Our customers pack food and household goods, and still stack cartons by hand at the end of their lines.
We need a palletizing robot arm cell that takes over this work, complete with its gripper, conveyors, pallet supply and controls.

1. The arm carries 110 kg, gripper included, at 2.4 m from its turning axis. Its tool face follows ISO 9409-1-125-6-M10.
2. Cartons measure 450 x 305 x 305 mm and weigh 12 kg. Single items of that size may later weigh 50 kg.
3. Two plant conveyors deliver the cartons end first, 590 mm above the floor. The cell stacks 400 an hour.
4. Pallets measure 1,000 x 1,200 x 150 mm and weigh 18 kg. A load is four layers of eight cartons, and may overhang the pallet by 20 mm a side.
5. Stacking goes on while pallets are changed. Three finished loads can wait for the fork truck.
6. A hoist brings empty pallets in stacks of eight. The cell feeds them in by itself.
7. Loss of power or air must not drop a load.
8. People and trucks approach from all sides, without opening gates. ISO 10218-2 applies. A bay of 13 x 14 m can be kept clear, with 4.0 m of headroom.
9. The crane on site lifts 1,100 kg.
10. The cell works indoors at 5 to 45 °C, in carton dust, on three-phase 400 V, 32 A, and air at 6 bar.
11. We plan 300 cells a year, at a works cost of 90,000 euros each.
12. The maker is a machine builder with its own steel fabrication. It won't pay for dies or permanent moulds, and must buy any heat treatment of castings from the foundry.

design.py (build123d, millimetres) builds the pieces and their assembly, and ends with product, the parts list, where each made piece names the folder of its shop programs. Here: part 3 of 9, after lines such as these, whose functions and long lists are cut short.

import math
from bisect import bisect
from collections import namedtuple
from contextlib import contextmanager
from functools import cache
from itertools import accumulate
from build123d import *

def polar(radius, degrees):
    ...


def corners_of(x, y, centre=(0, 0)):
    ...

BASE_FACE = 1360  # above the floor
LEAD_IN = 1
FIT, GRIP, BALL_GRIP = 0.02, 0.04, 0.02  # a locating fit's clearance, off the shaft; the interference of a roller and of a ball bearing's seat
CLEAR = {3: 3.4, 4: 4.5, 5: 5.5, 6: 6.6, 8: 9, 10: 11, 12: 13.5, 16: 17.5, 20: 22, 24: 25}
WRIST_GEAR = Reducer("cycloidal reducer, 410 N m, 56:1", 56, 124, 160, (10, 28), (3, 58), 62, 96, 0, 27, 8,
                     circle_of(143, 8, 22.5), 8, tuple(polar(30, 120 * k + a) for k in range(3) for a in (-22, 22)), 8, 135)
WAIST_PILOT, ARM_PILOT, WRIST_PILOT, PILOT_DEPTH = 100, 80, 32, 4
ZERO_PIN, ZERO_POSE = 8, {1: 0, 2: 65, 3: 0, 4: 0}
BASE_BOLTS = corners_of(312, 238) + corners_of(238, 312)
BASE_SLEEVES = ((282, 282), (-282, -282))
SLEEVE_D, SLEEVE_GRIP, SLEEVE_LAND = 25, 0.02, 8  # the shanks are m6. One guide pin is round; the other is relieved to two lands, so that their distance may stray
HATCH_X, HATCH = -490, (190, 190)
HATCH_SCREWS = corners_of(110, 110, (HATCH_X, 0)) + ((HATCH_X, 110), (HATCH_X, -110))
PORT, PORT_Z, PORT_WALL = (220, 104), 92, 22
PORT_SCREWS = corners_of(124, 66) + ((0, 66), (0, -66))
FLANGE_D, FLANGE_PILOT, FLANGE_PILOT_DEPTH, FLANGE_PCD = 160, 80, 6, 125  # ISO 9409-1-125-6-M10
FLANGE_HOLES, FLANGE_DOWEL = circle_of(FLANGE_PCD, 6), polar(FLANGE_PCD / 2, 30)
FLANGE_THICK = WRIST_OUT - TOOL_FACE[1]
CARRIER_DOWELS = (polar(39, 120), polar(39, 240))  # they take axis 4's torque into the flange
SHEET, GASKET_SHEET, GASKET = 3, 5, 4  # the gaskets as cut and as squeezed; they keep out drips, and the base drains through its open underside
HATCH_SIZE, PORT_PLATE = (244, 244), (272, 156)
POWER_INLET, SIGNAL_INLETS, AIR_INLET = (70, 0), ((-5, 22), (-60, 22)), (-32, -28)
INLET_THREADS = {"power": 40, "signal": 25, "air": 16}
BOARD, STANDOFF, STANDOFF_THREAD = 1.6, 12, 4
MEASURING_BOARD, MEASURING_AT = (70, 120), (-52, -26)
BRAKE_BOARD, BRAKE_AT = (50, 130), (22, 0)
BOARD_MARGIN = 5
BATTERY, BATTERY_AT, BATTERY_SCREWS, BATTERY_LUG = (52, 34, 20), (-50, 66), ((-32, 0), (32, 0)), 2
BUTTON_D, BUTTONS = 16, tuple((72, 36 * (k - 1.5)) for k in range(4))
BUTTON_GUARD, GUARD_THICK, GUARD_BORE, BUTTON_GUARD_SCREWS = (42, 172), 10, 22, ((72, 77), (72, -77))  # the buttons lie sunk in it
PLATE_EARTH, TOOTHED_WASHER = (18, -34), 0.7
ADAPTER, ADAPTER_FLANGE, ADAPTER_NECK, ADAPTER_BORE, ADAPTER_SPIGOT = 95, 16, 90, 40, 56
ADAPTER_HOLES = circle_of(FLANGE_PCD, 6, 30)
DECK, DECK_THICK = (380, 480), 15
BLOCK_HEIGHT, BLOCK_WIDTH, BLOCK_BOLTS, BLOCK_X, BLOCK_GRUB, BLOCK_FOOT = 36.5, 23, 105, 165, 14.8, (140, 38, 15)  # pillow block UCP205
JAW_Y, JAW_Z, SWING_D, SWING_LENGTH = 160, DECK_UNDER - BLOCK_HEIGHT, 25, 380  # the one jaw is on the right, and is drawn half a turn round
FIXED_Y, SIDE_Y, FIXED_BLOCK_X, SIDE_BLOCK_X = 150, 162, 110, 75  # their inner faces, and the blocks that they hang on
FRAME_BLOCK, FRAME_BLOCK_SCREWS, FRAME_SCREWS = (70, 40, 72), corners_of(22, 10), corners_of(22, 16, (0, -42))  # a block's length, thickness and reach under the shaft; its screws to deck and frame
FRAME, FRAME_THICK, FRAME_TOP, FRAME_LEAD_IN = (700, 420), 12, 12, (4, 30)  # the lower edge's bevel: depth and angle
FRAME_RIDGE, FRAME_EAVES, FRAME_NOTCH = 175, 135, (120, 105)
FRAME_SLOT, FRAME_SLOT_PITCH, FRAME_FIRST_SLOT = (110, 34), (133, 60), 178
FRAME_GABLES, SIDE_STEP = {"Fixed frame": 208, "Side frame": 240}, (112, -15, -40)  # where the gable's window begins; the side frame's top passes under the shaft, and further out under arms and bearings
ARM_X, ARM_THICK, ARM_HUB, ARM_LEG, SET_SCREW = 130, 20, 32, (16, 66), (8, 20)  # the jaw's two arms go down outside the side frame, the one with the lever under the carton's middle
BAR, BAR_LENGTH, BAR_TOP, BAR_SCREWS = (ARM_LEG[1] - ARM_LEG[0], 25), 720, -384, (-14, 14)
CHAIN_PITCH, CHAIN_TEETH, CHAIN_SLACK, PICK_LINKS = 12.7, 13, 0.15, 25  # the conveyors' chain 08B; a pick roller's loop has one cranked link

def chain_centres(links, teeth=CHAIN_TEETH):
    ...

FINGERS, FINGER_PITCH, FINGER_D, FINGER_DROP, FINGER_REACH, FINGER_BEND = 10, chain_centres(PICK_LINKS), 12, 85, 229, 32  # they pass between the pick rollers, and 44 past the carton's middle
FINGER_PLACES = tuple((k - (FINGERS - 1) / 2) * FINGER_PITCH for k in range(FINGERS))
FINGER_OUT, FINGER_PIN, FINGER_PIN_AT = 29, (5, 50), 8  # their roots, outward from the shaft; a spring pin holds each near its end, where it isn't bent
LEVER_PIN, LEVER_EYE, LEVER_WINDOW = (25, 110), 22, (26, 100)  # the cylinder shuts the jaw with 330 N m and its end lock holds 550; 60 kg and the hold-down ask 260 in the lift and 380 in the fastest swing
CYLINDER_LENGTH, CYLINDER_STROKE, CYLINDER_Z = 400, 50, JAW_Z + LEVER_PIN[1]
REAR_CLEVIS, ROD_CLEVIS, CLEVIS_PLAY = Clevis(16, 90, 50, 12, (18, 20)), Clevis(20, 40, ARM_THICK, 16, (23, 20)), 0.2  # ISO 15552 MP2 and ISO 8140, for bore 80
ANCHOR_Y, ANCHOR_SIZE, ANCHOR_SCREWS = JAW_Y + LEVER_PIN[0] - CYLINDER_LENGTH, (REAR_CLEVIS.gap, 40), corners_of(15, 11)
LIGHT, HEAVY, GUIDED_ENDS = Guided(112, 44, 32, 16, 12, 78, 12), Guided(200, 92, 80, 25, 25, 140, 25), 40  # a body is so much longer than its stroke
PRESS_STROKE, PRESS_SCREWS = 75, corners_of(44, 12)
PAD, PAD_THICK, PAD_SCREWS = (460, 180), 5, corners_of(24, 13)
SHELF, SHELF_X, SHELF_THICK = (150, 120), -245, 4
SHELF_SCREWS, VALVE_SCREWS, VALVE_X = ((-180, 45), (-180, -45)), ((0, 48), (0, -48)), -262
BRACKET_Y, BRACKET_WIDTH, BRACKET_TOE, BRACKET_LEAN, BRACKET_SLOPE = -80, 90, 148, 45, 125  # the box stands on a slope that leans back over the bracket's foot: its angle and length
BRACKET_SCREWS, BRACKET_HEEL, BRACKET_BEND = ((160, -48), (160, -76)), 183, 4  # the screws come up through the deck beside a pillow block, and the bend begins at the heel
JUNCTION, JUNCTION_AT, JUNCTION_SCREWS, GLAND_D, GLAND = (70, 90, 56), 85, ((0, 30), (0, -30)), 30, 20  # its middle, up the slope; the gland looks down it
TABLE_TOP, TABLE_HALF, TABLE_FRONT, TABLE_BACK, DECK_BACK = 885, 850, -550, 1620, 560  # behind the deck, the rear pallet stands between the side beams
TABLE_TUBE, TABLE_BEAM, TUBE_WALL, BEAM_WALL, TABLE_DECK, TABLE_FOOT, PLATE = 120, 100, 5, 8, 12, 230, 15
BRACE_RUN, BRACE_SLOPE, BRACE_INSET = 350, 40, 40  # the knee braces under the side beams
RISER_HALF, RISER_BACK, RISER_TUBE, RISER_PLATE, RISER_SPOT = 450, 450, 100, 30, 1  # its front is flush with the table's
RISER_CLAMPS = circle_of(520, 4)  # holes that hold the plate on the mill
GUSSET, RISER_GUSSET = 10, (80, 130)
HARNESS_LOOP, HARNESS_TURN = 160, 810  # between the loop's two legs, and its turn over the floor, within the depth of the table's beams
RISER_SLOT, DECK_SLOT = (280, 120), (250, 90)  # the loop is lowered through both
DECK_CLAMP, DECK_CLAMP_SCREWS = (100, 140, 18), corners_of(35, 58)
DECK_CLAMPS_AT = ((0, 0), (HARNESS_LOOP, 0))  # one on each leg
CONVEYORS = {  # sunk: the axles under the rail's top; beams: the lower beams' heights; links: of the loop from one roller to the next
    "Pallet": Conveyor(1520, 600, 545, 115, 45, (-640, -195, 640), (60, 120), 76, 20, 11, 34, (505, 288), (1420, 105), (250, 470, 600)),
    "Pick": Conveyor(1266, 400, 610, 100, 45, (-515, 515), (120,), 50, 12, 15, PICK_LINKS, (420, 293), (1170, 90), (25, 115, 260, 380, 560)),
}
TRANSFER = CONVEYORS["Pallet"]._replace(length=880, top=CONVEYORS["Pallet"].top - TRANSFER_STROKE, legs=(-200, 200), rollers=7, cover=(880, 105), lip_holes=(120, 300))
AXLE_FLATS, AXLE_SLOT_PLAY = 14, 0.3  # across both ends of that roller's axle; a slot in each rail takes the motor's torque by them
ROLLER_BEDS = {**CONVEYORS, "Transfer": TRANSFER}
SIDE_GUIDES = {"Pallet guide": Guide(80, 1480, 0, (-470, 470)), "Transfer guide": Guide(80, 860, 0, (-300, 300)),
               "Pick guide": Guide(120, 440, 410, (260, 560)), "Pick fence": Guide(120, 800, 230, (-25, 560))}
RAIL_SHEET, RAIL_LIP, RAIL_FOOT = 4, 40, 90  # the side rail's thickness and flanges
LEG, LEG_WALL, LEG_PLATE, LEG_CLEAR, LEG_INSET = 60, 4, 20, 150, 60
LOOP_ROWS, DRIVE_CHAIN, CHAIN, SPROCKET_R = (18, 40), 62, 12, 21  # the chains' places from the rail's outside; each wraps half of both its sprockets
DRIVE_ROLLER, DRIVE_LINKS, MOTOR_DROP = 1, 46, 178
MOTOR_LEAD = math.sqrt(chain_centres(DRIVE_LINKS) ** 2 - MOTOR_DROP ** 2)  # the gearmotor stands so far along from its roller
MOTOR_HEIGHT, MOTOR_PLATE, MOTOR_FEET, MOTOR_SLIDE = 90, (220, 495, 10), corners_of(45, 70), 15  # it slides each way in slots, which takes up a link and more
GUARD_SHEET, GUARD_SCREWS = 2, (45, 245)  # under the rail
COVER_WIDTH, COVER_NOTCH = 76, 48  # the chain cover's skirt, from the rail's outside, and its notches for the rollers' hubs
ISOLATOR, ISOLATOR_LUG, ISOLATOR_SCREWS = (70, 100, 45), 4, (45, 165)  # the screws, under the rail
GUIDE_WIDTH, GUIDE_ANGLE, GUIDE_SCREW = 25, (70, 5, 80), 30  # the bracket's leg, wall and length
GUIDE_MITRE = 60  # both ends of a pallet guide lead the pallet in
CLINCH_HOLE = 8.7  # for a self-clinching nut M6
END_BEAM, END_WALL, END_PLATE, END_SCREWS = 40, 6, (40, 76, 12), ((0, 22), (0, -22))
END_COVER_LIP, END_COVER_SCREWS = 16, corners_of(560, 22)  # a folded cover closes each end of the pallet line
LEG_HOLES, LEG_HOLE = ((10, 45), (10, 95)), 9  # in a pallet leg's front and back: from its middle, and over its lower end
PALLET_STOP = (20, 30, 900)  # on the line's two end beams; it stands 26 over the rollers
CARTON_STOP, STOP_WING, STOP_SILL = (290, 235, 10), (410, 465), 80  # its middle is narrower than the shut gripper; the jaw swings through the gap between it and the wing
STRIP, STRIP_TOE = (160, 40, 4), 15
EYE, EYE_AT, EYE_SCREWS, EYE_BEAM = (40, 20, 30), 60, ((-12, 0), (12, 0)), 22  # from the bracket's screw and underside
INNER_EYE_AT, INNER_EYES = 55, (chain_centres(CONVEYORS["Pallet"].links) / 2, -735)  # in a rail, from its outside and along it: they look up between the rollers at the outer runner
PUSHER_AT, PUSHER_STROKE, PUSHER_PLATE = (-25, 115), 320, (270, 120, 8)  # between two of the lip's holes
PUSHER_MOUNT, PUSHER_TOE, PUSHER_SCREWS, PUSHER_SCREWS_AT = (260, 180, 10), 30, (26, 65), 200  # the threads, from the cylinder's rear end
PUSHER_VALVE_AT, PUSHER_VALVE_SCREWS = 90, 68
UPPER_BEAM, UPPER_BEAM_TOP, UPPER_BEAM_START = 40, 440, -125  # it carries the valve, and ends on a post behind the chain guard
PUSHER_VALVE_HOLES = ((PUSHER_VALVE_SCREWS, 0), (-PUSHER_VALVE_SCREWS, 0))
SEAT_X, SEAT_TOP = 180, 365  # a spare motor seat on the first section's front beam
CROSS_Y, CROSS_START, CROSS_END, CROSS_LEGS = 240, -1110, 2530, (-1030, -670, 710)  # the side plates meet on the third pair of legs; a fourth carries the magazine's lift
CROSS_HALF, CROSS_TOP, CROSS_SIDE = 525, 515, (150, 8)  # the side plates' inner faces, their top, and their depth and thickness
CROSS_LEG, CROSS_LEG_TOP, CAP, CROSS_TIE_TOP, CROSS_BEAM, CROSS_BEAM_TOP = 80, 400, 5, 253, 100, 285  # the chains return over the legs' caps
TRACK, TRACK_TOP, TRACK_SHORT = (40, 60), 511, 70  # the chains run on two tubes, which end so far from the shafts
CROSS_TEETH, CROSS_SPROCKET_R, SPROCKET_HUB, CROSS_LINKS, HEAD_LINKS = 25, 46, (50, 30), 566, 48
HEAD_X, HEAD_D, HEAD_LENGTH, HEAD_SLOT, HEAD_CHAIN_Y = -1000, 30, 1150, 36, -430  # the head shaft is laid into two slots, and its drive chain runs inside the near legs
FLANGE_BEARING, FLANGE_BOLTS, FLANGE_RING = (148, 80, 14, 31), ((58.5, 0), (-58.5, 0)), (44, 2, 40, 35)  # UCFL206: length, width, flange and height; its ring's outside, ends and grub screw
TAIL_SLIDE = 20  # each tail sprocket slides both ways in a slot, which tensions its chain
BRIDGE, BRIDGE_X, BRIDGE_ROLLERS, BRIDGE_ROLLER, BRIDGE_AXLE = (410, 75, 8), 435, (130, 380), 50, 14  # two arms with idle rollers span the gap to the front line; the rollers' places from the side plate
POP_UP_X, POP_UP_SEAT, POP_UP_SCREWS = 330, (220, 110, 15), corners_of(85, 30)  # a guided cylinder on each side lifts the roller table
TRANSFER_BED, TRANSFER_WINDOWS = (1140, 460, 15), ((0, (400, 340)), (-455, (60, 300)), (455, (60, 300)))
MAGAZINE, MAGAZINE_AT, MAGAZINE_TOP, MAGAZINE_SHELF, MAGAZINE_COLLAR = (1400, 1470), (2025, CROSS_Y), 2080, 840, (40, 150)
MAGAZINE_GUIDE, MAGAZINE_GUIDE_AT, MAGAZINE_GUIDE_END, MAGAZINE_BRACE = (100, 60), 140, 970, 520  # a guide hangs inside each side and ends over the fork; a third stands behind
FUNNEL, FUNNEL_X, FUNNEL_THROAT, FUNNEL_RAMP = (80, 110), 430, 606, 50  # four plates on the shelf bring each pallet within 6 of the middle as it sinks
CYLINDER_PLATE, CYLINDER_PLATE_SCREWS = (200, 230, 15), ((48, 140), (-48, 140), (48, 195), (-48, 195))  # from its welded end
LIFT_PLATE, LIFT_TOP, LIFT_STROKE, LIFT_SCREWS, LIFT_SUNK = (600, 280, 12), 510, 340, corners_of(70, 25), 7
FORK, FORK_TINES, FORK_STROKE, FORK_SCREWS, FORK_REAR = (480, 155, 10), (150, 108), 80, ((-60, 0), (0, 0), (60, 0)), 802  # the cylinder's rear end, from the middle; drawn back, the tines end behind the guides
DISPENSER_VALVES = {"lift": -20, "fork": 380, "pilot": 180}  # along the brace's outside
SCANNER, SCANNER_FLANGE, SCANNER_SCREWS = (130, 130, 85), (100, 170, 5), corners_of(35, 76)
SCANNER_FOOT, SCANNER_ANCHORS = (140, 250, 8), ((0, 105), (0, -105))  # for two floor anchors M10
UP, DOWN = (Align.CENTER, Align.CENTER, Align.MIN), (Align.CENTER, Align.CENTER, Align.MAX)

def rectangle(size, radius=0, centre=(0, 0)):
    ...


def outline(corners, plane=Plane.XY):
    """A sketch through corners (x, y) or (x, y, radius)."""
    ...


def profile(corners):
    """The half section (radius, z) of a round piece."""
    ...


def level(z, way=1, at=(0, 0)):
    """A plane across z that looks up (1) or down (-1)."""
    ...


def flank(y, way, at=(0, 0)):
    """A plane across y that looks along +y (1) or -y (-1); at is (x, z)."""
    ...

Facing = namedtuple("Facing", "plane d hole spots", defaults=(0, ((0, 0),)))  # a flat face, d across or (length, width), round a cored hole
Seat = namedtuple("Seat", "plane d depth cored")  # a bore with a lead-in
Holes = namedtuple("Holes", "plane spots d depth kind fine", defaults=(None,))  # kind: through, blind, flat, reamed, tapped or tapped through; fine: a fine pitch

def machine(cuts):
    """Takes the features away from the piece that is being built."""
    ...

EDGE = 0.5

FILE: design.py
FLANGE_CUTS = (
    Holes(level(FLANGE_PILOT_DEPTH, -1), WRIST_GEAR.out_holes, CLEAR[8], FLANGE_THICK, "through"),
    Holes(level(FLANGE_PILOT_DEPTH, -1), WRIST_GEAR.out_holes, 15, 8.5, "flat"),
    Holes(level(0, -1), FLANGE_HOLES, 10, FLANGE_THICK + 1, "tapped through"),
    Holes(level(0, -1), ((FLANGE_DOWEL[0], -FLANGE_DOWEL[1]),), 10, 11, "reamed"),
)
FLANGE_DOWELS = Holes(level(FLANGE_THICK), CARRIER_DOWELS, 8, 11, "reamed")
FLANGE_ZERO = Holes(Plane((FLANGE_D / 2, 0, FLANGE_THICK / 2), z_dir=(1, 0, 0)), ((0, 0),), ZERO_PIN, 7, "blind")
FLANGE_SEATS = (Seat(level(0, -1), FLANGE_PILOT, FLANGE_PILOT_DEPTH, 0), Seat(level(FLANGE_THICK), WRIST_PILOT, PILOT_DEPTH + 1, 0))
FLANGE_BORE = 24


def make_tool_flange():
    with BuildPart() as flange:
        Cylinder(FLANGE_D / 2, FLANGE_THICK, align=UP)
        chamfer(flange.edges().filter_by(GeomType.CIRCLE), LEAD_IN)
        Cylinder(FLANGE_BORE / 2, FLANGE_THICK, align=UP, mode=Mode.SUBTRACT)
        machine([*FLANGE_SEATS, *FLANGE_CUTS, FLANGE_DOWELS, FLANGE_ZERO])
    return flange.part


# ---------------------------------------------------------------- Flat pieces


def cut_plate(corners, thick, holes=(), windows=(), cuts=()):
    """A plate on z = 0 with holes (spots, diameter), windows (corners) and machined features."""
    with BuildPart() as plate:
        extrude(outline(corners), thick, dir=(0, 0, 1))
        for spots, d in holes:
            with Locations(*spots):
                Cylinder(d / 2, thick, align=UP, mode=Mode.SUBTRACT)
        for window in windows:
            extrude(outline(window), thick, dir=(0, 0, 1), mode=Mode.SUBTRACT)
        machine(cuts)
    return plate.part


def board_holes(size, at=(0, 0)):
    return corners_of(size[0] / 2 - BOARD_MARGIN, size[1] / 2 - BOARD_MARGIN, at)


def shifted(spots, by):
    return tuple((x + by[0], y + by[1]) for x, y in spots)


HATCH_HOLES = shifted(HATCH_SCREWS, (-HATCH_X, 0))
STANDOFFS = board_holes(MEASURING_BOARD, MEASURING_AT) + board_holes(BRAKE_BOARD, BRAKE_AT) + shifted(BATTERY_SCREWS, BATTERY_AT)
STANDOFF_HOLES = Holes(level(SHEET), STANDOFFS, 4.2, SHEET + 1, "through")  # drilled: a clinch hole may be 0.08 over at most


def make_board_cover(cuts=(STANDOFF_HOLES,)):
    return cut_plate(rectangle(HATCH_SIZE, 14), SHEET, [(HATCH_HOLES, CLEAR[6]), (BUTTONS, BUTTON_D + 0.2), (BUTTON_GUARD_SCREWS, CLEAR[4])], cuts=cuts)


BUTTON_GUARD_CUTS = (Holes(level(GUARD_THICK), BUTTON_GUARD_SCREWS, 4, GUARD_THICK + 1, "tapped through"),)


def make_button_guard(cuts=BUTTON_GUARD_CUTS):
    return cut_plate(rectangle(BUTTON_GUARD, 10, (BUTTONS[0][0], 0)), GUARD_THICK, [(BUTTONS, GUARD_BORE)], cuts=cuts)


def make_cover_gasket():
    return cut_plate(rectangle(HATCH_SIZE, 14), GASKET_SHEET, [(HATCH_HOLES, CLEAR[6])], [rectangle(HATCH, 20)])


def make_connector_plate():
    inlets = [((POWER_INLET,), "power"), (SIGNAL_INLETS, "signal"), ((AIR_INLET,), "air")]
    return cut_plate(rectangle(PORT_PLATE, 8), SHEET, [((*PORT_SCREWS, PLATE_EARTH), CLEAR[6]), *((spots, INLET_THREADS[kind] + 0.4) for spots, kind in inlets)])


def make_connector_gasket():
    return cut_plate(rectangle(PORT_PLATE, 8), GASKET_SHEET, [(PORT_SCREWS, CLEAR[6])], [rectangle(PORT, 12)])


def make_measuring_board():
    return cut_plate(rectangle(MEASURING_BOARD), BOARD, [(board_holes(MEASURING_BOARD), 3.2)])


def make_brake_board():
    return cut_plate(rectangle(BRAKE_BOARD), BOARD, [(board_holes(BRAKE_BOARD), 3.2)])


# ---------------------------------------------------------------- Gripper

ADAPTER_CUTS = (
    Holes(level(0), FLANGE_HOLES, CLEAR[10], ADAPTER_FLANGE + 1, "through"),
    Holes(level(0), (FLANGE_DOWEL,), 10, 10, "reamed"),
    Holes(level(-ADAPTER, -1), FLANGE_HOLES, 18, ADAPTER_FLANGE + 1, "through"),  # for the driver
    Holes(level(-ADAPTER, -1), ADAPTER_HOLES, 10, ADAPTER_FLANGE + 1, "tapped through"),
)


def make_adapter():
    brim, neck, top, low = FLANGE_D / 2, ADAPTER_NECK / 2, (FLANGE_PILOT - 2 * FIT) / 2, (ADAPTER_SPIGOT - 2 * FIT) / 2
    with BuildPart() as adapter:
        revolve(profile([(ADAPTER_BORE / 2, PILOT_DEPTH), (top - LEAD_IN, PILOT_DEPTH), (top, PILOT_DEPTH - LEAD_IN), (top, 0), (brim, 0), (brim, -ADAPTER_FLANGE), (neck, -ADAPTER_FLANGE),
                         (neck, ADAPTER_FLANGE - ADAPTER), (brim, ADAPTER_FLANGE - ADAPTER), (brim, -ADAPTER), (low, -ADAPTER), (low, LEAD_IN - ADAPTER - PILOT_DEPTH),
                         (low - LEAD_IN, -ADAPTER - PILOT_DEPTH), (ADAPTER_BORE / 2, -ADAPTER - PILOT_DEPTH)]), Axis.Z)
        machine(ADAPTER_CUTS)
    return adapter.part


def turned_round(spots):
    """Spots on the jaw's side of the deck."""
    return tuple((-x, -y) for x, y in spots)


BLOCK_SCREWS = turned_round([(x, JAW_Y + y) for x in (BLOCK_X, -BLOCK_X) for y in (BLOCK_BOLTS / 2, -BLOCK_BOLTS / 2)])
FIXED_BLOCKS = tuple((way * FIXED_BLOCK_X, FIXED_Y - FRAME_BLOCK[1] / 2) for way in (1, -1))
SIDE_BLOCKS = turned_round([(way * SIDE_BLOCK_X, SIDE_Y + FRAME_THICK + FRAME_BLOCK[1] / 2) for way in (1, -1)])
FIXED_SCREWS, SIDE_SCREWS = (tuple(at for block in blocks for at in shifted(FRAME_BLOCK_SCREWS, block)) for blocks in (FIXED_BLOCKS, SIDE_BLOCKS))
DECK_CUTS = (
    Seat(level(DECK_THICK), ADAPTER_SPIGOT, DECK_THICK + EDGE, ADAPTER_SPIGOT - 4),
    Holes(level(DECK_THICK), ADAPTER_HOLES, CLEAR[10], DECK_THICK + 1, "through"),
    Holes(level(DECK_THICK), BLOCK_SCREWS, 10, DECK_THICK + 1, "tapped through"),
    Holes(level(DECK_THICK), FIXED_SCREWS + SIDE_SCREWS + turned_round(shifted(ANCHOR_SCREWS, (ARM_X, ANCHOR_Y))), CLEAR[8], DECK_THICK + 1, "through"),
    Holes(level(DECK_THICK), PRESS_SCREWS + BRACKET_SCREWS, CLEAR[6], DECK_THICK + 1, "through"),
    Holes(level(DECK_THICK), PRESS_SCREWS, 11, 6.5, "flat"),
    Holes(level(DECK_THICK), SHELF_SCREWS, 6, DECK_THICK + 1, "tapped through"),
)


def deck_blank():
    windows = [rectangle(LEVER_WINDOW, 8, (-ARM_X, -JAW_Y - 2)), *(rectangle((44, 110), 10, at) for at in ((105, -105), (110, 45)))]
    return cut_plate(rectangle(DECK, 10), DECK_THICK, [(((0, 0),), ADAPTER_SPIGOT - 4)], windows)


def make_gripper_deck():
    with BuildPart() as deck:
        add(deck_blank())
        machine(DECK_CUTS)
    return deck.part


@cache
def make_swing_shaft():
    with BuildPart() as shaft:
        Cylinder((SWING_D - FIT) / 2, SWING_LENGTH)
        chamfer(shaft.edges().filter_by(GeomType.CIRCLE), LEAD_IN)
    return shaft.part


FRAME_BLOCK_CUTS = (Holes(level(BLOCK_HEIGHT), FRAME_BLOCK_SCREWS, 8, 18, "tapped"),
                    Holes(flank(FRAME_BLOCK[1] / 2, 1), tuple((x, -z) for x, z in FRAME_SCREWS), 8, 16, "tapped"))


@cache
def make_frame_block():
    """It hangs under the deck, and is drawn from the swing shaft's level."""
    length, thick, reach = FRAME_BLOCK
    with BuildPart() as block:
        with Locations((0, 0, BLOCK_HEIGHT)):
            Box(length, thick, BLOCK_HEIGHT + reach, align=DOWN)
        machine(FRAME_BLOCK_CUTS)
    return block.part


ARM_FOOT = flank(BAR_TOP, -1, (sum(ARM_LEG) / 2, ARM_THICK / 2))
ARM_SET_SCREW = Plane((-ARM_HUB, 0, ARM_THICK / 2), z_dir=(-1, 0, 0))
SWING_ARM_CUTS = (Holes(level(ARM_THICK), ((0, 0),), SWING_D, ARM_THICK + 1, "reamed through"),
                  Holes(ARM_SET_SCREW, ((0, 0),), 8, ARM_HUB - SWING_D / 2 + 2, "tapped through"),
                  Holes(ARM_FOOT, tuple((x, 0) for x in BAR_SCREWS), 10, 28, "tapped"))
LEVER_CUTS = (*SWING_ARM_CUTS, Holes(level(ARM_THICK), (LEVER_PIN,), ROD_CLEVIS.bush[0], ARM_THICK + 1, "reamed through"))


ARM_SLOPE = ARM_HUB * math.sqrt(2)  # the arm's shoulder touches the hub's circle at 45 degrees, and crosses both axes here


def swing_arm(head, cuts):
    """Drawn from the shaft, with x outward; head is its outline above the shoulder, from outside to inside."""
    inner, outer = ARM_LEG
    leg = [(-ARM_HUB, -ARM_HUB, ARM_HUB - 8), (inner, -ARM_HUB, 10), (inner, BAR_TOP), (outer, BAR_TOP), (outer, ARM_SLOPE - outer, 40)]
    return cut_plate(leg + head, ARM_THICK, cuts=cuts)


def make_swing_arm(cuts=SWING_ARM_CUTS):
    return swing_arm([(ARM_SLOPE - ARM_HUB, ARM_HUB, ARM_HUB), (-ARM_HUB, ARM_HUB, ARM_HUB - 8)], cuts)


def make_jaw_lever(cuts=LEVER_CUTS):
    """Arm and lever are one piece, so the shaft carries none of the cylinder's torque."""
    (x, y), eye = LEVER_PIN, LEVER_EYE
    return swing_arm([(ARM_HUB, ARM_SLOPE - ARM_HUB, 30), (x + eye + 2, y + eye, eye - 4), (x - eye + 4, y + eye, eye - 4), (-ARM_HUB, ARM_HUB / 2, 40)], cuts)


ANCHOR_PIN = CYLINDER_Z + ADAPTER
ANCHOR_CUTS = (Holes(level(0, -1), ANCHOR_SCREWS, 8, 18, "tapped"),
               Holes(Plane((-ANCHOR_SIZE[0] / 2, 0, ANCHOR_PIN), z_dir=(-1, 0, 0)), ((0, 0),), REAR_CLEVIS.bush[0], ANCHOR_SIZE[0] + 1, "reamed through"))


@cache
def make_cylinder_anchor():
    with BuildPart() as anchor:
        Box(*ANCHOR_SIZE, ANCHOR_PIN + ANCHOR_SIZE[1] / 2, align=UP)
        machine(ANCHOR_CUTS)
    return anchor.part


FRAME_LOW, FRAME_EAVE = FRAME_TOP - FRAME[1], FRAME_TOP - FRAME_EAVES
GABLE_SLOPE = FRAME_EAVES / (FRAME[0] / 2 - FRAME_RIDGE)


def frame_screws(block_x):
    return tuple(at for way in (1, -1) for at in shifted(FRAME_SCREWS, (way * block_x, 0)))


def frame_blank(name):
    """Drawn from the swing shaft's level, with its inner face on z = 0."""
    x, notch, (step, high, low), start = FRAME[0] / 2, FRAME_NOTCH[0] / 2, SIDE_STEP, FRAME_GABLES[name]
    if name == "Fixed frame":
        top, screws = [(FRAME_RIDGE, FRAME_TOP, 10), (notch, FRAME_TOP, 5), (notch, FRAME_TOP - FRAME_NOTCH[1], 15)], frame_screws(FIXED_BLOCK_X)
    else:
        top, screws = [(x - (low - FRAME_EAVE) / GABLE_SLOPE, low, 10), (step, low, 12), (step, high, 5)], frame_screws(SIDE_BLOCK_X)
    right, sill, tip = [(x, FRAME_LOW, 5), (x, FRAME_EAVE, 10), *top], FRAME_EAVE - 4, x - 18
    slots = [rectangle(FRAME_SLOT, 10, (i * FRAME_SLOT_PITCH[0], FRAME_TOP - FRAME_FIRST_SLOT - j * FRAME_SLOT_PITCH[1])) for i in range(-2, 3) for j in range(4)]
    gables = [[(way * start, sill, 12), (way * tip, sill, 5), (way * start, sill + (tip - start) * GABLE_SLOPE, 8)] for way in (1, -1)]
    return cut_plate(right + [(-u, v, r) for u, v, r in right[::-1]], FRAME_THICK, [(screws, CLEAR[8])], slots + gables)


def make_frame(name):
    """Its lower edge is bevelled on both faces, to find its way past the cartons."""
    depth, angle = FRAME_LEAD_IN
    with BuildPart() as frame:
        add(frame_blank(name))
        for face, way in ((0, 1), (FRAME_THICK, -1)):
            wedge = [(FRAME_LOW, face), (FRAME_LOW + depth / math.tan(math.radians(angle)), face), (FRAME_LOW, face + way * depth)]
            extrude(outline(wedge, Plane.YZ), FRAME[0], both=True, mode=Mode.SUBTRACT)
    return frame.part


FINGER_SEAT = FINGER_OUT - sum(ARM_LEG) / 2  # from the bar's middle
BAR_HOLES = tuple((way * ARM_X, y) for way in (1, -1) for y in BAR_SCREWS)
BAR_CUTS = (
    Holes(level(0), tuple((x, FINGER_SEAT) for x in FINGER_PLACES), FINGER_D, BAR[1] + 1, "reamed through"),
    Holes(level(0), BAR_HOLES, CLEAR[10], BAR[1] + 1, "through"),
    *(Holes(flank(way * BAR[0] / 2, way, (0, -FINGER_PIN_AT)), tuple((x, 0) for x in FINGER_PLACES), FINGER_PIN[0], BAR[0] / 2 - way * FINGER_SEAT, "through") for way in (1, -1)),  # from each side into the seat
)


@cache
def make_finger_bar():
    with BuildPart() as bar:
        Box(BAR_LENGTH, *BAR, align=DOWN)
        machine(BAR_CUTS)
    return bar.part


FINGER_HOLE = Holes(flank(FINGER_D / 2, 1, (0, -FINGER_PIN_AT)), ((0, 0),), FINGER_PIN[0], FINGER_D + 1, "through")


@cache
def make_finger():
    with BuildPart() as finger:
        with BuildLine(Plane.YZ) as path:
            FilletPolyline((0, 0), (0, -FINGER_DROP), (-FINGER_REACH, -FINGER_DROP), radius=FINGER_BEND)
        with BuildSketch():
            Circle(FINGER_D / 2 - FIT)
        sweep(path=path.line)
        chamfer(finger.faces().filter_by(GeomType.PLANE).edges(), LEAD_IN)
        machine([FINGER_HOLE])
    return finger.part


def make_press_plate():
    return cut_plate(rectangle(PAD, 20), PAD_THICK, [(PAD_SCREWS, CLEAR[6])])


def make_press_pad():
    return cut_plate(rectangle(PAD, 20), PAD_THICK, [(PAD_SCREWS, 13)])


def make_valve_shelf():
    return cut_plate(rectangle(SHELF, 6, (SHELF_X, 0)), SHELF_THICK, [(SHELF_SCREWS, CLEAR[6]), (shifted(VALVE_SCREWS, (VALVE_X, 0)), CLEAR[6])])


BRACKET_KNEE = Pos(BRACKET_HEEL, BRACKET_Y, BRACKET_BEND + SHEET) * Rot(0, BRACKET_LEAN, 0)  # the bend's middle, with x down the slope
BRACKET_FACE = Plane(BRACKET_KNEE * Pos(0, 0, BRACKET_BEND + SHEET))


def make_box_bracket():
    """A sheet that stands on the deck and is folded back over its own foot."""
    t, r, toe = SHEET, BRACKET_BEND, BRACKET_TOE - BRACKET_HEEL
    inner, outer = ([(toe, -d), (0, -d), polar(d, 0), polar(d, 90 - BRACKET_LEAN), tuple(Vector(polar(d, 90 - BRACKET_LEAN)) + polar(BRACKET_SLOPE, 180 - BRACKET_LEAN))[:2]] for d in (r, r + t))
    with BuildPart() as bracket:
        with BuildSketch(flank(BRACKET_Y, -1, (BRACKET_HEEL, r + t))):
            with BuildLine():
                ThreePointArc(*inner[1:4])
                ThreePointArc(*outer[1:4])
                Polyline(inner[1], inner[0], outer[0], outer[1])
                Polyline(inner[3], inner[4], outer[4], outer[3])
            make_face()
        extrude(amount=BRACKET_WIDTH / 2, both=True)
        machine([Holes(level(t), BRACKET_SCREWS, CLINCH_HOLE, t + 1, "through"), Holes(BRACKET_FACE, shifted(JUNCTION_SCREWS, (-JUNCTION_AT, 0)), CLEAR[6], t + 1, "through")])
    return bracket.part


# ---------------------------------------------------------------- Stand

TABLE_UNDER = TABLE_TOP - TABLE_DECK
RISER_UNDER = BASE_FACE + RISER_SPOT - RISER_PLATE
RISER_LEG = RISER_HALF - RISER_TUBE / 2
TUBES = {  # width, height, wall, length
    "Table leg": (TABLE_TUBE, TABLE_TUBE, TUBE_WALL, TABLE_UNDER - PLATE),
    "Table side": (TABLE_TUBE, TABLE_BEAM, BEAM_WALL, TABLE_BACK - TABLE_FRONT - 2 * TABLE_TUBE),
    "Table beam": (TABLE_TUBE, TABLE_BEAM, BEAM_WALL, 2 * (TABLE_HALF - TABLE_TUBE)),
    "Table brace": (LEG, LEG, LEG_WALL, BRACE_RUN / math.cos(math.radians(BRACE_SLOPE))),
    "Riser leg": (RISER_TUBE, RISER_TUBE, TUBE_WALL, RISER_UNDER - TABLE_TOP),
    "Riser beam": (RISER_TUBE, RISER_TUBE, TUBE_WALL, 2 * (RISER_HALF - RISER_TUBE)),
    "Riser side": (RISER_TUBE, RISER_TUBE, TUBE_WALL, RISER_BACK - TABLE_FRONT - 2 * RISER_TUBE),
}
MITRES = {"Table brace": (BRACE_SLOPE, BRACE_SLOPE - 90), "Pallet guide": (-GUIDE_MITRE, GUIDE_MITRE)}  # of its start and its end: each cut rises so steeply along the tube, toward +x


@cache
def make_tube(name):
    width, height, wall, length = TUBES[name]
    with BuildPart() as tube:
        with BuildSketch(Plane.XY.offset(-width * (name in MITRES))):
            RectangleRounded(width, height, 2 * wall)
            RectangleRounded(width - 2 * wall, height - 2 * wall, wall, mode=Mode.SUBTRACT)
        extrude(amount=length + 2 * width * (name in MITRES))
        for z, mitre, keep in zip((0, length), MITRES.get(name, ()), (Keep.TOP, Keep.BOTTOM)):
            split(bisect_by=Plane(Pos(0, 0, z) * Rot(0, -mitre, 0)), keep=keep)
        machine(TUBE_CUTS.get(name, ()))
    return tube.part

RISER_CUTS = (Holes(level(RISER_PLATE), RISER_CLAMPS, CLEAR[6], RISER_PLATE + 1, "through"),
              Facing(level(RISER_PLATE - RISER_SPOT), 280, 0, corners_of(262, 262)),
              Holes(level(RISER_PLATE - RISER_SPOT), BASE_BOLTS, 24, RISER_PLATE, "tapped through"),
              *(Seat(level(RISER_PLATE - RISER_SPOT, 1, at), SLEEVE_D, 15, 0) for at in BASE_SLEEVES))
TABLE_DECK_CUTS = tuple(Holes(level(TABLE_DECK, 1, at), DECK_CLAMP_SCREWS, 6, TABLE_DECK + 1, "tapped through") for at in DECK_CLAMPS_AT)


def make_table_deck(cuts=TABLE_DECK_CUTS):
    return cut_plate([(TABLE_HALF, TABLE_FRONT, 10), (TABLE_HALF, DECK_BACK), (-TABLE_HALF, DECK_BACK), (-TABLE_HALF, TABLE_FRONT, 10)], TABLE_DECK,
                     windows=[rectangle(DECK_SLOT, 30, (HARNESS_LOOP / 2, 0))], cuts=cuts)


@cache
def make_deck_strip():
    """It carries the deck on along a side beam, and closes the rear leg."""
    x = TABLE_TUBE / 2
    return cut_plate([(x, DECK_BACK), (x, TABLE_BACK, 10), (-x, TABLE_BACK, 10), (-x, DECK_BACK)], TABLE_DECK)


def riser_blank():
    with BuildPart() as blank:
        add(cut_plate(rectangle((2 * RISER_HALF, RISER_BACK - TABLE_FRONT), 10, (0, -(RISER_BACK + TABLE_FRONT) / 2)), RISER_PLATE))
        with BuildSketch():
            with Locations((-HARNESS_LOOP / 2, 0)):
                SlotOverall(*RISER_SLOT)
        extrude(amount=RISER_PLATE, mode=Mode.SUBTRACT)
    return blank.part


def make_riser_plate():
    with BuildPart() as plate:
        add(riser_blank())
        machine(RISER_CUTS)
    return plate.part


ANCHOR_HOLES = corners_of(TABLE_FOOT / 2 - 28, TABLE_FOOT / 2 - 28)


@cache
def make_table_foot():
    return cut_plate(rectangle((TABLE_FOOT, TABLE_FOOT), 10), PLATE, [(ANCHOR_HOLES, CLEAR[16]), (((0, 0),), 20)])


SCANNER_FOOT_CUTS = (Holes(level(SCANNER_FOOT[2]), SCANNER_SCREWS, 6, SCANNER_FOOT[2] + 1, "tapped through"),)


def make_scanner_foot(cuts=SCANNER_FOOT_CUTS):
    return cut_plate(rectangle(SCANNER_FOOT[:2], 10), SCANNER_FOOT[2], [(SCANNER_ANCHORS, CLEAR[10])], cuts=cuts)


@cache
def make_gusset(size):
    """It hangs in the corner between a leg and a beam."""
    return cut_plate([(0, -12), (12, 0), (size[0], 0), (size[0], -15), (15, -size[1]), (0, -size[1])], GUSSET)


# ---------------------------------------------------------------- Conveyors and magazine


def leg_x(line):
    return line.half - LEG_INSET


def axle_z(line):
    return line.top - line.sunk


def beam_z(line):
    """The underside of the lower beams."""
    return axle_z(line) - MOTOR_DROP - MOTOR_HEIGHT - MOTOR_PLATE[2] - LEG


def leg_length(line):
    return line.top - line.rail - LEG_PLATE - LEG_CLEAR


def roller_places(line):
    return [(k - (line.rollers - 1) / 2) * chain_centres(line.links) for k in range(line.rollers)]


def motor_y(line):
    return roller_places(line)[DRIVE_ROLLER] + MOTOR_LEAD


def guide_face(line):
    return line.half - GUIDE_ANGLE[0] - GUIDE_WIDTH


def mirrored(*places):
    return sorted({way * at for at in places for way in (1, -1)})


BAYS = ("long beam", "short beam")
TUBES |= {name: (GUIDE_WIDTH, guide.height, 2, guide.length) for name, guide in SIDE_GUIDES.items()}
TUBE_CUTS = {}
for kind, line in CONVEYORS.items():
    TUBES |= {f"{kind} leg": (LEG, LEG, LEG_WALL, leg_length(line)), f"{kind} cross beam": (LEG, LEG, LEG_WALL, 2 * leg_x(line) - LEG),
              f"{kind} end beam": (END_BEAM, line.rail - 2 * RAIL_SHEET - 7, END_WALL, 2 * (line.half - RAIL_SHEET - END_PLATE[2])),
              **{f"{kind} {bay}": (LEG, high, LEG_WALL, far - near - LEG) for bay, high, near, far in zip(BAYS, line.beams[::-1], line.legs[-2::-1], line.legs[::-1])}}
    TUBE_CUTS[f"{kind} leg"] = (Holes(flank(-LEG / 2, -1), tuple((0, leg_length(line) + LEG_PLATE - z) for z in sorted({*GUARD_SCREWS, *ISOLATOR_SCREWS})), 4, LEG_WALL + 1, "tapped through"),)
PALLET_LINE, PICK_LINE = CONVEYORS.values()
TUBE_CUTS["Pallet leg"] += (Holes(Plane.YZ.offset(LEG / 2), tuple((-y, z) for y, z in LEG_HOLES), LEG_HOLE, LEG + 1, "through"),)
_, high, _, length = TUBES["Pallet end beam"]
END_FRONT = Plane((-END_BEAM / 2, (PALLET_LINE.rail - high) / 2 - RAIL_SHEET, length / 2), x_dir=(0, 0, 1), z_dir=(-1, 0, 0))
TUBE_CUTS["Pallet end beam"] = (Holes(END_FRONT, END_COVER_SCREWS, 6, END_WALL + 1, "tapped through"),)
TUBES |= {"Pick post": (LEG, LEG, LEG_WALL, UPPER_BEAM_TOP - beam_z(PICK_LINE) - PICK_LINE.beams[0]), "Pick upper beam": (LEG, UPPER_BEAM, LEG_WALL, PICK_LINE.legs[1] - LEG / 2 - UPPER_BEAM_START)}
TUBE_CUTS["Pick upper beam"] = (Holes(Plane((LEG / 2, 0, PUSHER_VALVE_AT - UPPER_BEAM_START), x_dir=(0, 0, 1), z_dir=(1, 0, 0)), PUSHER_VALVE_HOLES, 4, LEG_WALL + 1, "tapped through"),)
TUBES |= {"Seat post": (LEG, LEG, LEG_WALL, SEAT_TOP - beam_z(PALLET_LINE) - LEG), "Seat beam": (LEG, LEG, LEG_WALL, leg_x(PALLET_LINE) - 1.5 * LEG - SEAT_X)}
TUBES |= {
    "Magazine post": (TABLE_TUBE, TABLE_TUBE, TUBE_WALL, MAGAZINE_TOP - PLATE),
    "Magazine guide": (*MAGAZINE_GUIDE, LEG_WALL, MAGAZINE_TOP - TABLE_TUBE - MAGAZINE_SHELF),
    **{f"Magazine {ring} {side}": (*size, length - 2 * TABLE_TUBE)
       for ring, size in (("top", (*MAGAZINE_COLLAR, 3)), ("shelf", (TABLE_TUBE, TABLE_TUBE, TUBE_WALL))) for side, length in zip(("beam", "side"), MAGAZINE)},
    "Magazine brace": (TABLE_TUBE, TABLE_TUBE, TUBE_WALL, MAGAZINE[1] - 2 * TABLE_TUBE),
}
BRACE_SIDE = Plane((-TABLE_TUBE / 2, 0, MAGAZINE[1] / 2 - TABLE_TUBE), x_dir=(0, 0, 1), z_dir=(-1, 0, 0))
TUBE_CUTS["Magazine brace"] = (Holes(BRACE_SIDE, tuple((y + at, 0) for y in DISPENSER_VALVES.values() for at, _ in PUSHER_VALVE_HOLES), 4, TUBE_WALL + 1, "tapped through"),)


def end_screws(line, way):
    return shifted(END_SCREWS, (way * (line.length - END_BEAM) / 2, line.rail / 2))


def chain_window(line):
    """Where the drive chain crosses the rail's lower flange."""
    return roller_places(line)[DRIVE_ROLLER] + MOTOR_LEAD * (line.rail - line.sunk) / MOTOR_DROP


def axle_slots(line):
    """In the web, for the motor roller in the middle."""
    return [rectangle((AXLE_FLATS + AXLE_SLOT_PLAY, line.axle + AXLE_SLOT_PLAY), RAIL_SHEET / 2)] * (line is TRANSFER)


def rail_holes(line):
    """The holes in the web (x, y), and the holes (x, z) and the drive chain's windows in the lower flange."""
    web = [(tuple((y, line.rail - line.sunk) for y in roller_places(line) if y or line is not TRANSFER), line.axle - 3.5), *[(end_screws(line, 1) + end_screws(line, -1), CLEAR[10])] * (line is not TRANSFER)]
    windows = [rectangle((2 * (SPROCKET_R + CHAIN) + 40, CHAIN + 10), 5, (y, DRIVE_CHAIN)) for y in mirrored(chain_window(line)) if line is not TRANSFER]
    eyes = [(tuple((y, INNER_EYE_AT + x) for y in mirrored(*INNER_EYES) for x, _ in EYE_SCREWS), CLEAR[4])] * (line is PALLET_LINE)
    return web, [(tuple((y, LEG_INSET) for y in mirrored(*line.legs)), CLEAR[16]), *eyes], windows


def lip_holes(line):
    return Holes(flank(line.rail, 1), tuple((y, -GUIDE_SCREW) for y in mirrored(*line.lip_holes)), CLINCH_HOLE, RAIL_SHEET + 1, "through")


@cache
def make_side_rail(kind):
    """A folded channel along x. Its web lies on z = 0, and both sides of a conveyor take the same one."""
    line, t = ROLLER_BEDS[kind], RAIL_SHEET
    web, lower, windows = rail_holes(line)
    corners = [(0, RAIL_FOOT), (0, 0, 2 * t), (line.rail, 0, 2 * t), (line.rail, RAIL_LIP), (line.rail - t, RAIL_LIP), (line.rail - t, t, t), (t, t, t), (t, RAIL_FOOT)]
    with BuildPart() as rail:
        extrude(outline(corners, Plane.YZ), line.length / 2, both=True)
        for window in windows:
            extrude(outline(window, Plane.XZ), t, both=True, mode=Mode.SUBTRACT)
        for slot in axle_slots(line):
            extrude(outline(slot, level(0, 1, (0, line.rail - line.sunk))), t, dir=(0, 0, 1), mode=Mode.SUBTRACT)
        machine([*(Holes(plane, spots, d, t + 1, "through") for plane, holes in ((level(t), web), (flank(0, -1), lower)) for spots, d in holes), lip_holes(line)])
    return rail.part


def cover_skirt(line, top):
    """The skirt's outline, from the height top down round the rollers' hubs; y is 0 on the rail's lip."""
    (length, depth), half = line.cover, COVER_NOTCH / 2
    notches = [corner for x in roller_places(line) for corner in ((x - half, -depth), (x - half, half - line.sunk, half - 4), (x + half, half - line.sunk, half - 4), (x + half, -depth))]
    return [(-length / 2, top), (-length / 2, -depth), *notches, (length / 2, -depth), (length / 2, top)]


COVER_TOP_WIDTH = COVER_WIDTH - 2 * RAIL_SHEET


def cover_screws(line):
    return tuple((x, COVER_WIDTH - GUIDE_SCREW) for x in mirrored(*line.lip_holes))


@cache
def make_chain_cover(kind):
    """A folded angle along x. Its skirt lies on z = 0, and its top on the rail's lip."""
    line, t = ROLLER_BEDS[kind], GUARD_SHEET
    length, depth = line.cover
    with BuildPart() as cover:
        extrude(outline([(-depth, 0), (t, 0, 2 * t), (t, COVER_TOP_WIDTH), (0, COVER_TOP_WIDTH), (0, t, t), (-depth, t)], Plane.YZ), length / 2, both=True)
        extrude(outline(cover_skirt(line, t)), COVER_WIDTH, dir=(0, 0, 1), mode=Mode.INTERSECT)
        machine([Holes(flank(0, -1).offset(1), cover_screws(line), CLEAR[6], t + 2, "through")])
    return cover.part


@cache
def make_end_cover():
    """A folded channel along x. Its web lies on z = 0, and its lips stand outward."""
    t, half, lip = GUARD_SHEET, PALLET_LINE.rail / 2, END_COVER_LIP
    corners = [(-half, lip), (-half, 0, 2 * t), (half, 0, 2 * t), (half, lip), (half - t, lip), (half - t, t, t), (t - half, t, t), (t - half, lip)]
    with BuildPart() as cover:
        extrude(outline(corners, Plane.YZ), PALLET_LINE.half, both=True)
        machine([Holes(level(t), END_COVER_SCREWS, CLEAR[6], t + 1, "through")])
    return cover.part


LEG_PLATE_CUTS = (Holes(level(LEG_PLATE), ((0, 0),), 16, LEG_PLATE + 1, "tapped through"),)
END_PLATE_CUTS = (Holes(level(END_PLATE[2]), END_SCREWS, 10, END_PLATE[2] + 1, "tapped through"),)
MOTOR_SHIFT = -35  # the motor's feet, from the middle of their plate


@cache
def make_leg_plate(cuts=LEG_PLATE_CUTS, leg=LEG):
    return cut_plate(rectangle((leg, leg), 2 * LEG_WALL), LEG_PLATE, cuts=cuts)


@cache
def make_end_plate(cuts=END_PLATE_CUTS):
    return cut_plate(rectangle(END_PLATE[:2], 4), END_PLATE[2], cuts=cuts)


@cache
def make_motor_plate():
    slots = [rectangle((CLEAR[10], CLEAR[10] + 2 * MOTOR_SLIDE), 5, at) for at in shifted(MOTOR_FEET, (MOTOR_SHIFT, 0))]
    return cut_plate(rectangle(MOTOR_PLATE[:2], 5), MOTOR_PLATE[2], windows=slots)


@cache
def make_pallet_stop():
    with BuildPart() as stop:
        Box(*PALLET_STOP, align=UP)
    return stop.part


@cache
def make_sensor_strip():
    """Drawn from its screw, with x outward."""
    length, width, thick = STRIP
    return cut_plate(rectangle((length, width), 5, (length / 2 - STRIP_TOE, 0)), thick, [(((0, 0),), CLEAR[6]), (shifted(EYE_SCREWS, (EYE_AT, 0)), CLEAR[4])])


def guided_length(size, stroke):
    """From the rear end to the yoke's face, drawn in."""
    return stroke + GUIDED_ENDS + 2 + size.yoke


PUSHER_Y = sum(PUSHER_AT) / 2
PUSHER_BACK = guide_face(PICK_LINE) + PUSHER_PLATE[2] + guided_length(LIGHT, PUSHER_STROKE)  # the cylinder's rear end, from the conveyor's middle
MOUNT_SCREWS = tuple((0, y - PUSHER_Y) for y in PUSHER_AT)
MOUNT_HOLES = corners_of(*PUSHER_SCREWS[::-1], (PUSHER_BACK - PUSHER_SCREWS_AT - PICK_LINE.half + GUIDE_SCREW, 0))
PUSHER_MOUNT_CUTS = (Holes(level(PUSHER_MOUNT[2]), MOUNT_SCREWS + MOUNT_HOLES, CLEAR[6], PUSHER_MOUNT[2] + 1, "through"),)
PUSHER_PLATE_CUTS = (Holes(level(PUSHER_PLATE[2]), PAD_SCREWS, CLEAR[6], PUSHER_PLATE[2] + 1, "through"), Holes(level(PUSHER_PLATE[2]), PAD_SCREWS, 11, 4, "flat"))


@cache
def make_pusher_mount(cuts=PUSHER_MOUNT_CUTS):
    """Drawn from between its screws in the rail's lip, with x outward."""
    return cut_plate(rectangle(PUSHER_MOUNT[:2], 10, (PUSHER_MOUNT[0] / 2 - PUSHER_TOE, 0)), PUSHER_MOUNT[2], cuts=cuts)


@cache
def make_pusher_plate(cuts=PUSHER_PLATE_CUTS):
    """It passes 10 over the rollers; its screws lie sunk."""
    return cut_plate(rectangle(PUSHER_PLATE[:2], 10, (0, -16)), PUSHER_PLATE[2], cuts=cuts)


def guard_screws(kind):
    """From the guard's upper corner at the end of the conveyor; it is screwed to each leg that it reaches."""
    line = CONVEYORS[kind]
    return tuple((x, 2 - z) for y in line.legs for z in GUARD_SCREWS if (x := line.legs[0] - y - LEG / 2) > -line.guard[0])


@cache
def make_chain_guard(kind):
    length, height = CONVEYORS[kind].guard
    return cut_plate(rectangle((length, height), 4, (-length / 2, -height / 2)), GUARD_SHEET, [(guard_screws(kind), CLEAR[4])])


@cache
def make_carton_stop():
    """Drawn from under the carton's middle."""
    (width, height, thick), (near, far) = CARTON_STOP, STOP_WING
    return cut_plate([(-far, 0), (width / 2, 0), (width / 2, height, 12), (-width / 2, height, 12), (-width / 2, STOP_SILL, 20), (-near, STOP_SILL, 20), (-near, height, 12), (-far, height, 12)], thick)


CYLINDER_PLATE_CUTS = (Holes(level(CYLINDER_PLATE[2]), CYLINDER_PLATE_SCREWS, CLEAR[10], CYLINDER_PLATE[2] + 1, "through"),)
LIFT_PLATE_CUTS = (Holes(level(LIFT_PLATE[2]), LIFT_SCREWS, CLEAR[6], LIFT_PLATE[2] + 1, "through"), Holes(level(LIFT_PLATE[2]), LIFT_SCREWS, 11, LIFT_SUNK, "flat"))
FORK_CUTS = (Holes(level(FORK[2]), FORK_SCREWS, CLEAR[8], FORK[2] + 1, "through"),)


@cache
def make_cylinder_plate(cuts=CYLINDER_PLATE_CUTS):
    return cut_plate(rectangle(CYLINDER_PLATE[:2], 10, (0, CYLINDER_PLATE[1] / 2)), CYLINDER_PLATE[2], cuts=cuts)


def make_lift_plate(cuts=LIFT_PLATE_CUTS):
    return cut_plate(rectangle(LIFT_PLATE[:2], 20), LIFT_PLATE[2], cuts=cuts)


@cache
def make_pallet_fork(cuts=FORK_CUTS):
    """Drawn from its screws; two tines reach along y into the pallet's openings."""
    x, rear, (tine, deep) = FORK[0] / 2, -HEAVY.yoke / 2, FORK_TINES
    right = [(x, rear, 10), (x, rear + FORK[1], 20), (x - tine, rear + FORK[1], 20), (x - tine, rear + FORK[1] - deep, 10)]
    return cut_plate(right + [(-u, v, r) for u, v, r in right[::-1]], FORK[2], cuts=cuts)


def angle_bar(leg, wall, length, cuts=()):
    with BuildPart() as bar:
        extrude(outline([(0, 0), (leg, 0), (leg, wall), (wall, wall), (wall, leg), (0, leg)]), length / 2, both=True)
        machine(cuts)
    return bar.part


@cache
def make_funnel():
    """Drawn from its throat, with x outward."""
    width, high = FUNNEL
    return cut_plate([(0, 0), (width, 0), (width, high, 5), (FUNNEL_RAMP, high, 5), (0, high - 2 * FUNNEL_RAMP, 20)], GUSSET)


GUIDE_BRACKET_CUTS = (Holes(flank(GUIDE_ANGLE[1], 1), ((GUIDE_ANGLE[0] - GUIDE_SCREW, 0),), CLEAR[6], GUIDE_ANGLE[1] + 1, "through"),)


@cache
def make_guide_bracket():
    return angle_bar(*GUIDE_ANGLE, GUIDE_BRACKET_CUTS)


# ---------------------------------------------------------------- Cross conveyor

CROSS_INNER = CROSS_HALF - CROSS_LEG
STRAND_Y, HEAD_Z = CROSS_HALF - TRACK[0] / 2, TRACK_TOP - CROSS_SPROCKET_R
TAIL_X = HEAD_X + chain_centres(CROSS_LINKS, CROSS_TEETH)
LIFT_TIE = MAGAZINE_AT[0] - HEAVY.depth / 2 - CYLINDER_PLATE[2] - LEG / 2
HEAD_CENTRES = chain_centres(HEAD_LINKS - ((CROSS_TEETH - CHAIN_TEETH) / (2 * math.pi)) ** 2 / 14, (CROSS_TEETH + CHAIN_TEETH) / 2)  # they are about 14 pitches
HEAD_DROP = HEAD_Z - CROSS_TIE_TOP - MOTOR_PLATE[2] - MOTOR_HEIGHT
HEAD_LEAD = math.sqrt(HEAD_CENTRES ** 2 - HEAD_DROP ** 2)  # from the head shaft to the gearmotor, down and along
CROSS_ISOLATOR_Z = 270
TUBES |= {
    "Cross leg": (CROSS_LEG, CROSS_LEG, LEG_WALL, CROSS_LEG_TOP - LEG_CLEAR),
    "Cross tie": (LEG, LEG, LEG_WALL, 2 * CROSS_INNER),
    "Cross long beam": (LEG, CROSS_BEAM, LEG_WALL, CROSS_LEGS[2] - CROSS_LEGS[1] - CROSS_LEG),
    "Chain track": (*TRACK, 3, round(TAIL_X - HEAD_X) - 2 * TRACK_SHORT),
}
ISOLATOR_HOLES = tuple((0, way * (ISOLATOR_SCREWS[1] - ISOLATOR_SCREWS[0]) / 2) for way in (1, -1))
TUBE_CUTS["Cross leg"] = (Holes(flank(CROSS_LEG / 2, 1, (0, CROSS_ISOLATOR_Z - LEG_CLEAR)), ISOLATOR_HOLES, 4, LEG_WALL + 1, "tapped through"),)
TUBE_CUTS["Cross long beam"] = (Holes(Plane((LEG / 2, 0, -CROSS_LEGS[1] - CROSS_LEG / 2), x_dir=(0, 0, 1), z_dir=(1, 0, 0)), PUSHER_VALVE_HOLES, 4, LEG_WALL + 1, "tapped through"),)
SIDE_HIGH, SIDE_LOW = CROSS_TOP - HEAD_Z, CROSS_TOP - CROSS_SIDE[0] - HEAD_Z
HEAD_PLATE_CUTS = (Holes(level(CROSS_SIDE[1]), FLANGE_BOLTS, 12, CROSS_SIDE[1] + 1, "tapped through"),)


@cache
def make_head_plate(cuts=HEAD_PLATE_CUTS):
    """A side plate, drawn from the head shaft."""
    start, end, r = CROSS_START - HEAD_X, CROSS_LEGS[2] - HEAD_X, HEAD_SLOT / 2
    slot = [(r, SIDE_HIGH, 3), (r, -r, r - 2), (-r, -r, r - 2), (-r, SIDE_HIGH, 3)]
    return cut_plate([(start, SIDE_LOW, 5), (end, SIDE_LOW), (end, SIDE_HIGH), *slot, (start, SIDE_HIGH, 20)], CROSS_SIDE[1], cuts=cuts)


@cache
def make_tail_plate():
    """A side plate, drawn from the tail sprocket."""
    start, end = CROSS_LEGS[2] - TAIL_X, CROSS_END - TAIL_X
    return cut_plate([(start, SIDE_LOW), (end, SIDE_LOW, 5), (end, SIDE_HIGH, 20), (start, SIDE_HIGH)], CROSS_SIDE[1], windows=[rectangle((CLEAR[12] + 2 * TAIL_SLIDE, CLEAR[12]), 6)])


@cache
def make_cap(width, wall):
    """It closes a square tube."""
    return cut_plate(rectangle((width, width), 2 * wall), CAP)


@cache
def make_bridge_arm():
    """Drawn from the side plate's top. It stays under the incoming pallet, and rises beyond it."""
    length, depth, thick = BRIDGE
    axles, step = axle_z(PALLET_LINE) + (PALLET_LINE.roller - BRIDGE_ROLLER) / 2 - CROSS_TOP, BRIDGE_ROLLERS[0] - BRIDGE_ROLLER
    corners = [(0, 0), (0, -depth), (length, axles - 25, 10), (length, axles + 15, 10), (step + 30, axles + 15, 10), (step, 0, 10)]
    return cut_plate(corners, thick, [(tuple((y, axles) for y in BRIDGE_ROLLERS), CLEAR[8])])


SPROCKET_PIN_AT = (CHAIN / 2 + SPROCKET_HUB[1]) / 2
HEAD_SPROCKETS = ((-STRAND_Y, 1), (STRAND_Y, -1), (HEAD_CHAIN_Y, 1))  # along the shaft, and the way that the hub points
HEAD_SHAFT_HOLES = Holes(flank(HEAD_D / 2, 1), tuple((0, -z - way * SPROCKET_PIN_AT) for z, way in HEAD_SPROCKETS), FINGER_PIN[0], HEAD_D + 1, "through")


def make_head_shaft():
    """Bright bar h9, cross-drilled for its sprockets' pins."""
    with BuildPart() as shaft:
        Cylinder(HEAD_D / 2, HEAD_LENGTH)
        machine([HEAD_SHAFT_HOLES])
    return shaft.part


POP_UP_SEAT_CUTS = (Holes(level(POP_UP_SEAT[2]), POP_UP_SCREWS, CLEAR[8], POP_UP_SEAT[2] + 1, "through"),)
BED_SCREWS = tuple(at for x in mirrored(POP_UP_X) for at in shifted(LIFT_SCREWS, (x, 0)))
BED_CUTS = (Holes(level(TRANSFER_BED[2]), BED_SCREWS, CLEAR[6], TRANSFER_BED[2] + 1, "through"),
            Holes(level(TRANSFER_BED[2]), corners_of(leg_x(TRANSFER), TRANSFER.legs[1]), 16, TRANSFER_BED[2] + 1, "tapped through"))


@cache
def make_pop_up_seat(cuts=POP_UP_SEAT_CUTS):
    return cut_plate(rectangle(POP_UP_SEAT[:2], 10), POP_UP_SEAT[2], cuts=cuts)


def make_transfer_bed(cuts=BED_CUTS):
    """It joins the two yokes, and carries the roller table's rails."""
    return cut_plate(rectangle(TRANSFER_BED[:2], 10), TRANSFER_BED[2], windows=[rectangle(size, 20, (x, 0)) for x, size in TRANSFER_WINDOWS], cuts=cuts)


# ---------------------------------------------------------------- Cabinets and other folded sheet

Pan = namedtuple("Pan", "size thick lip sides holes windows cuts", defaults=(0, (), (), (), ()))  # sides: the ways that its folded edges look, in degrees from x
TWO_SIDES, FOUR_SIDES, PAN_RELIEF = (0, 180), (0, 90, 180, 270), 0.5
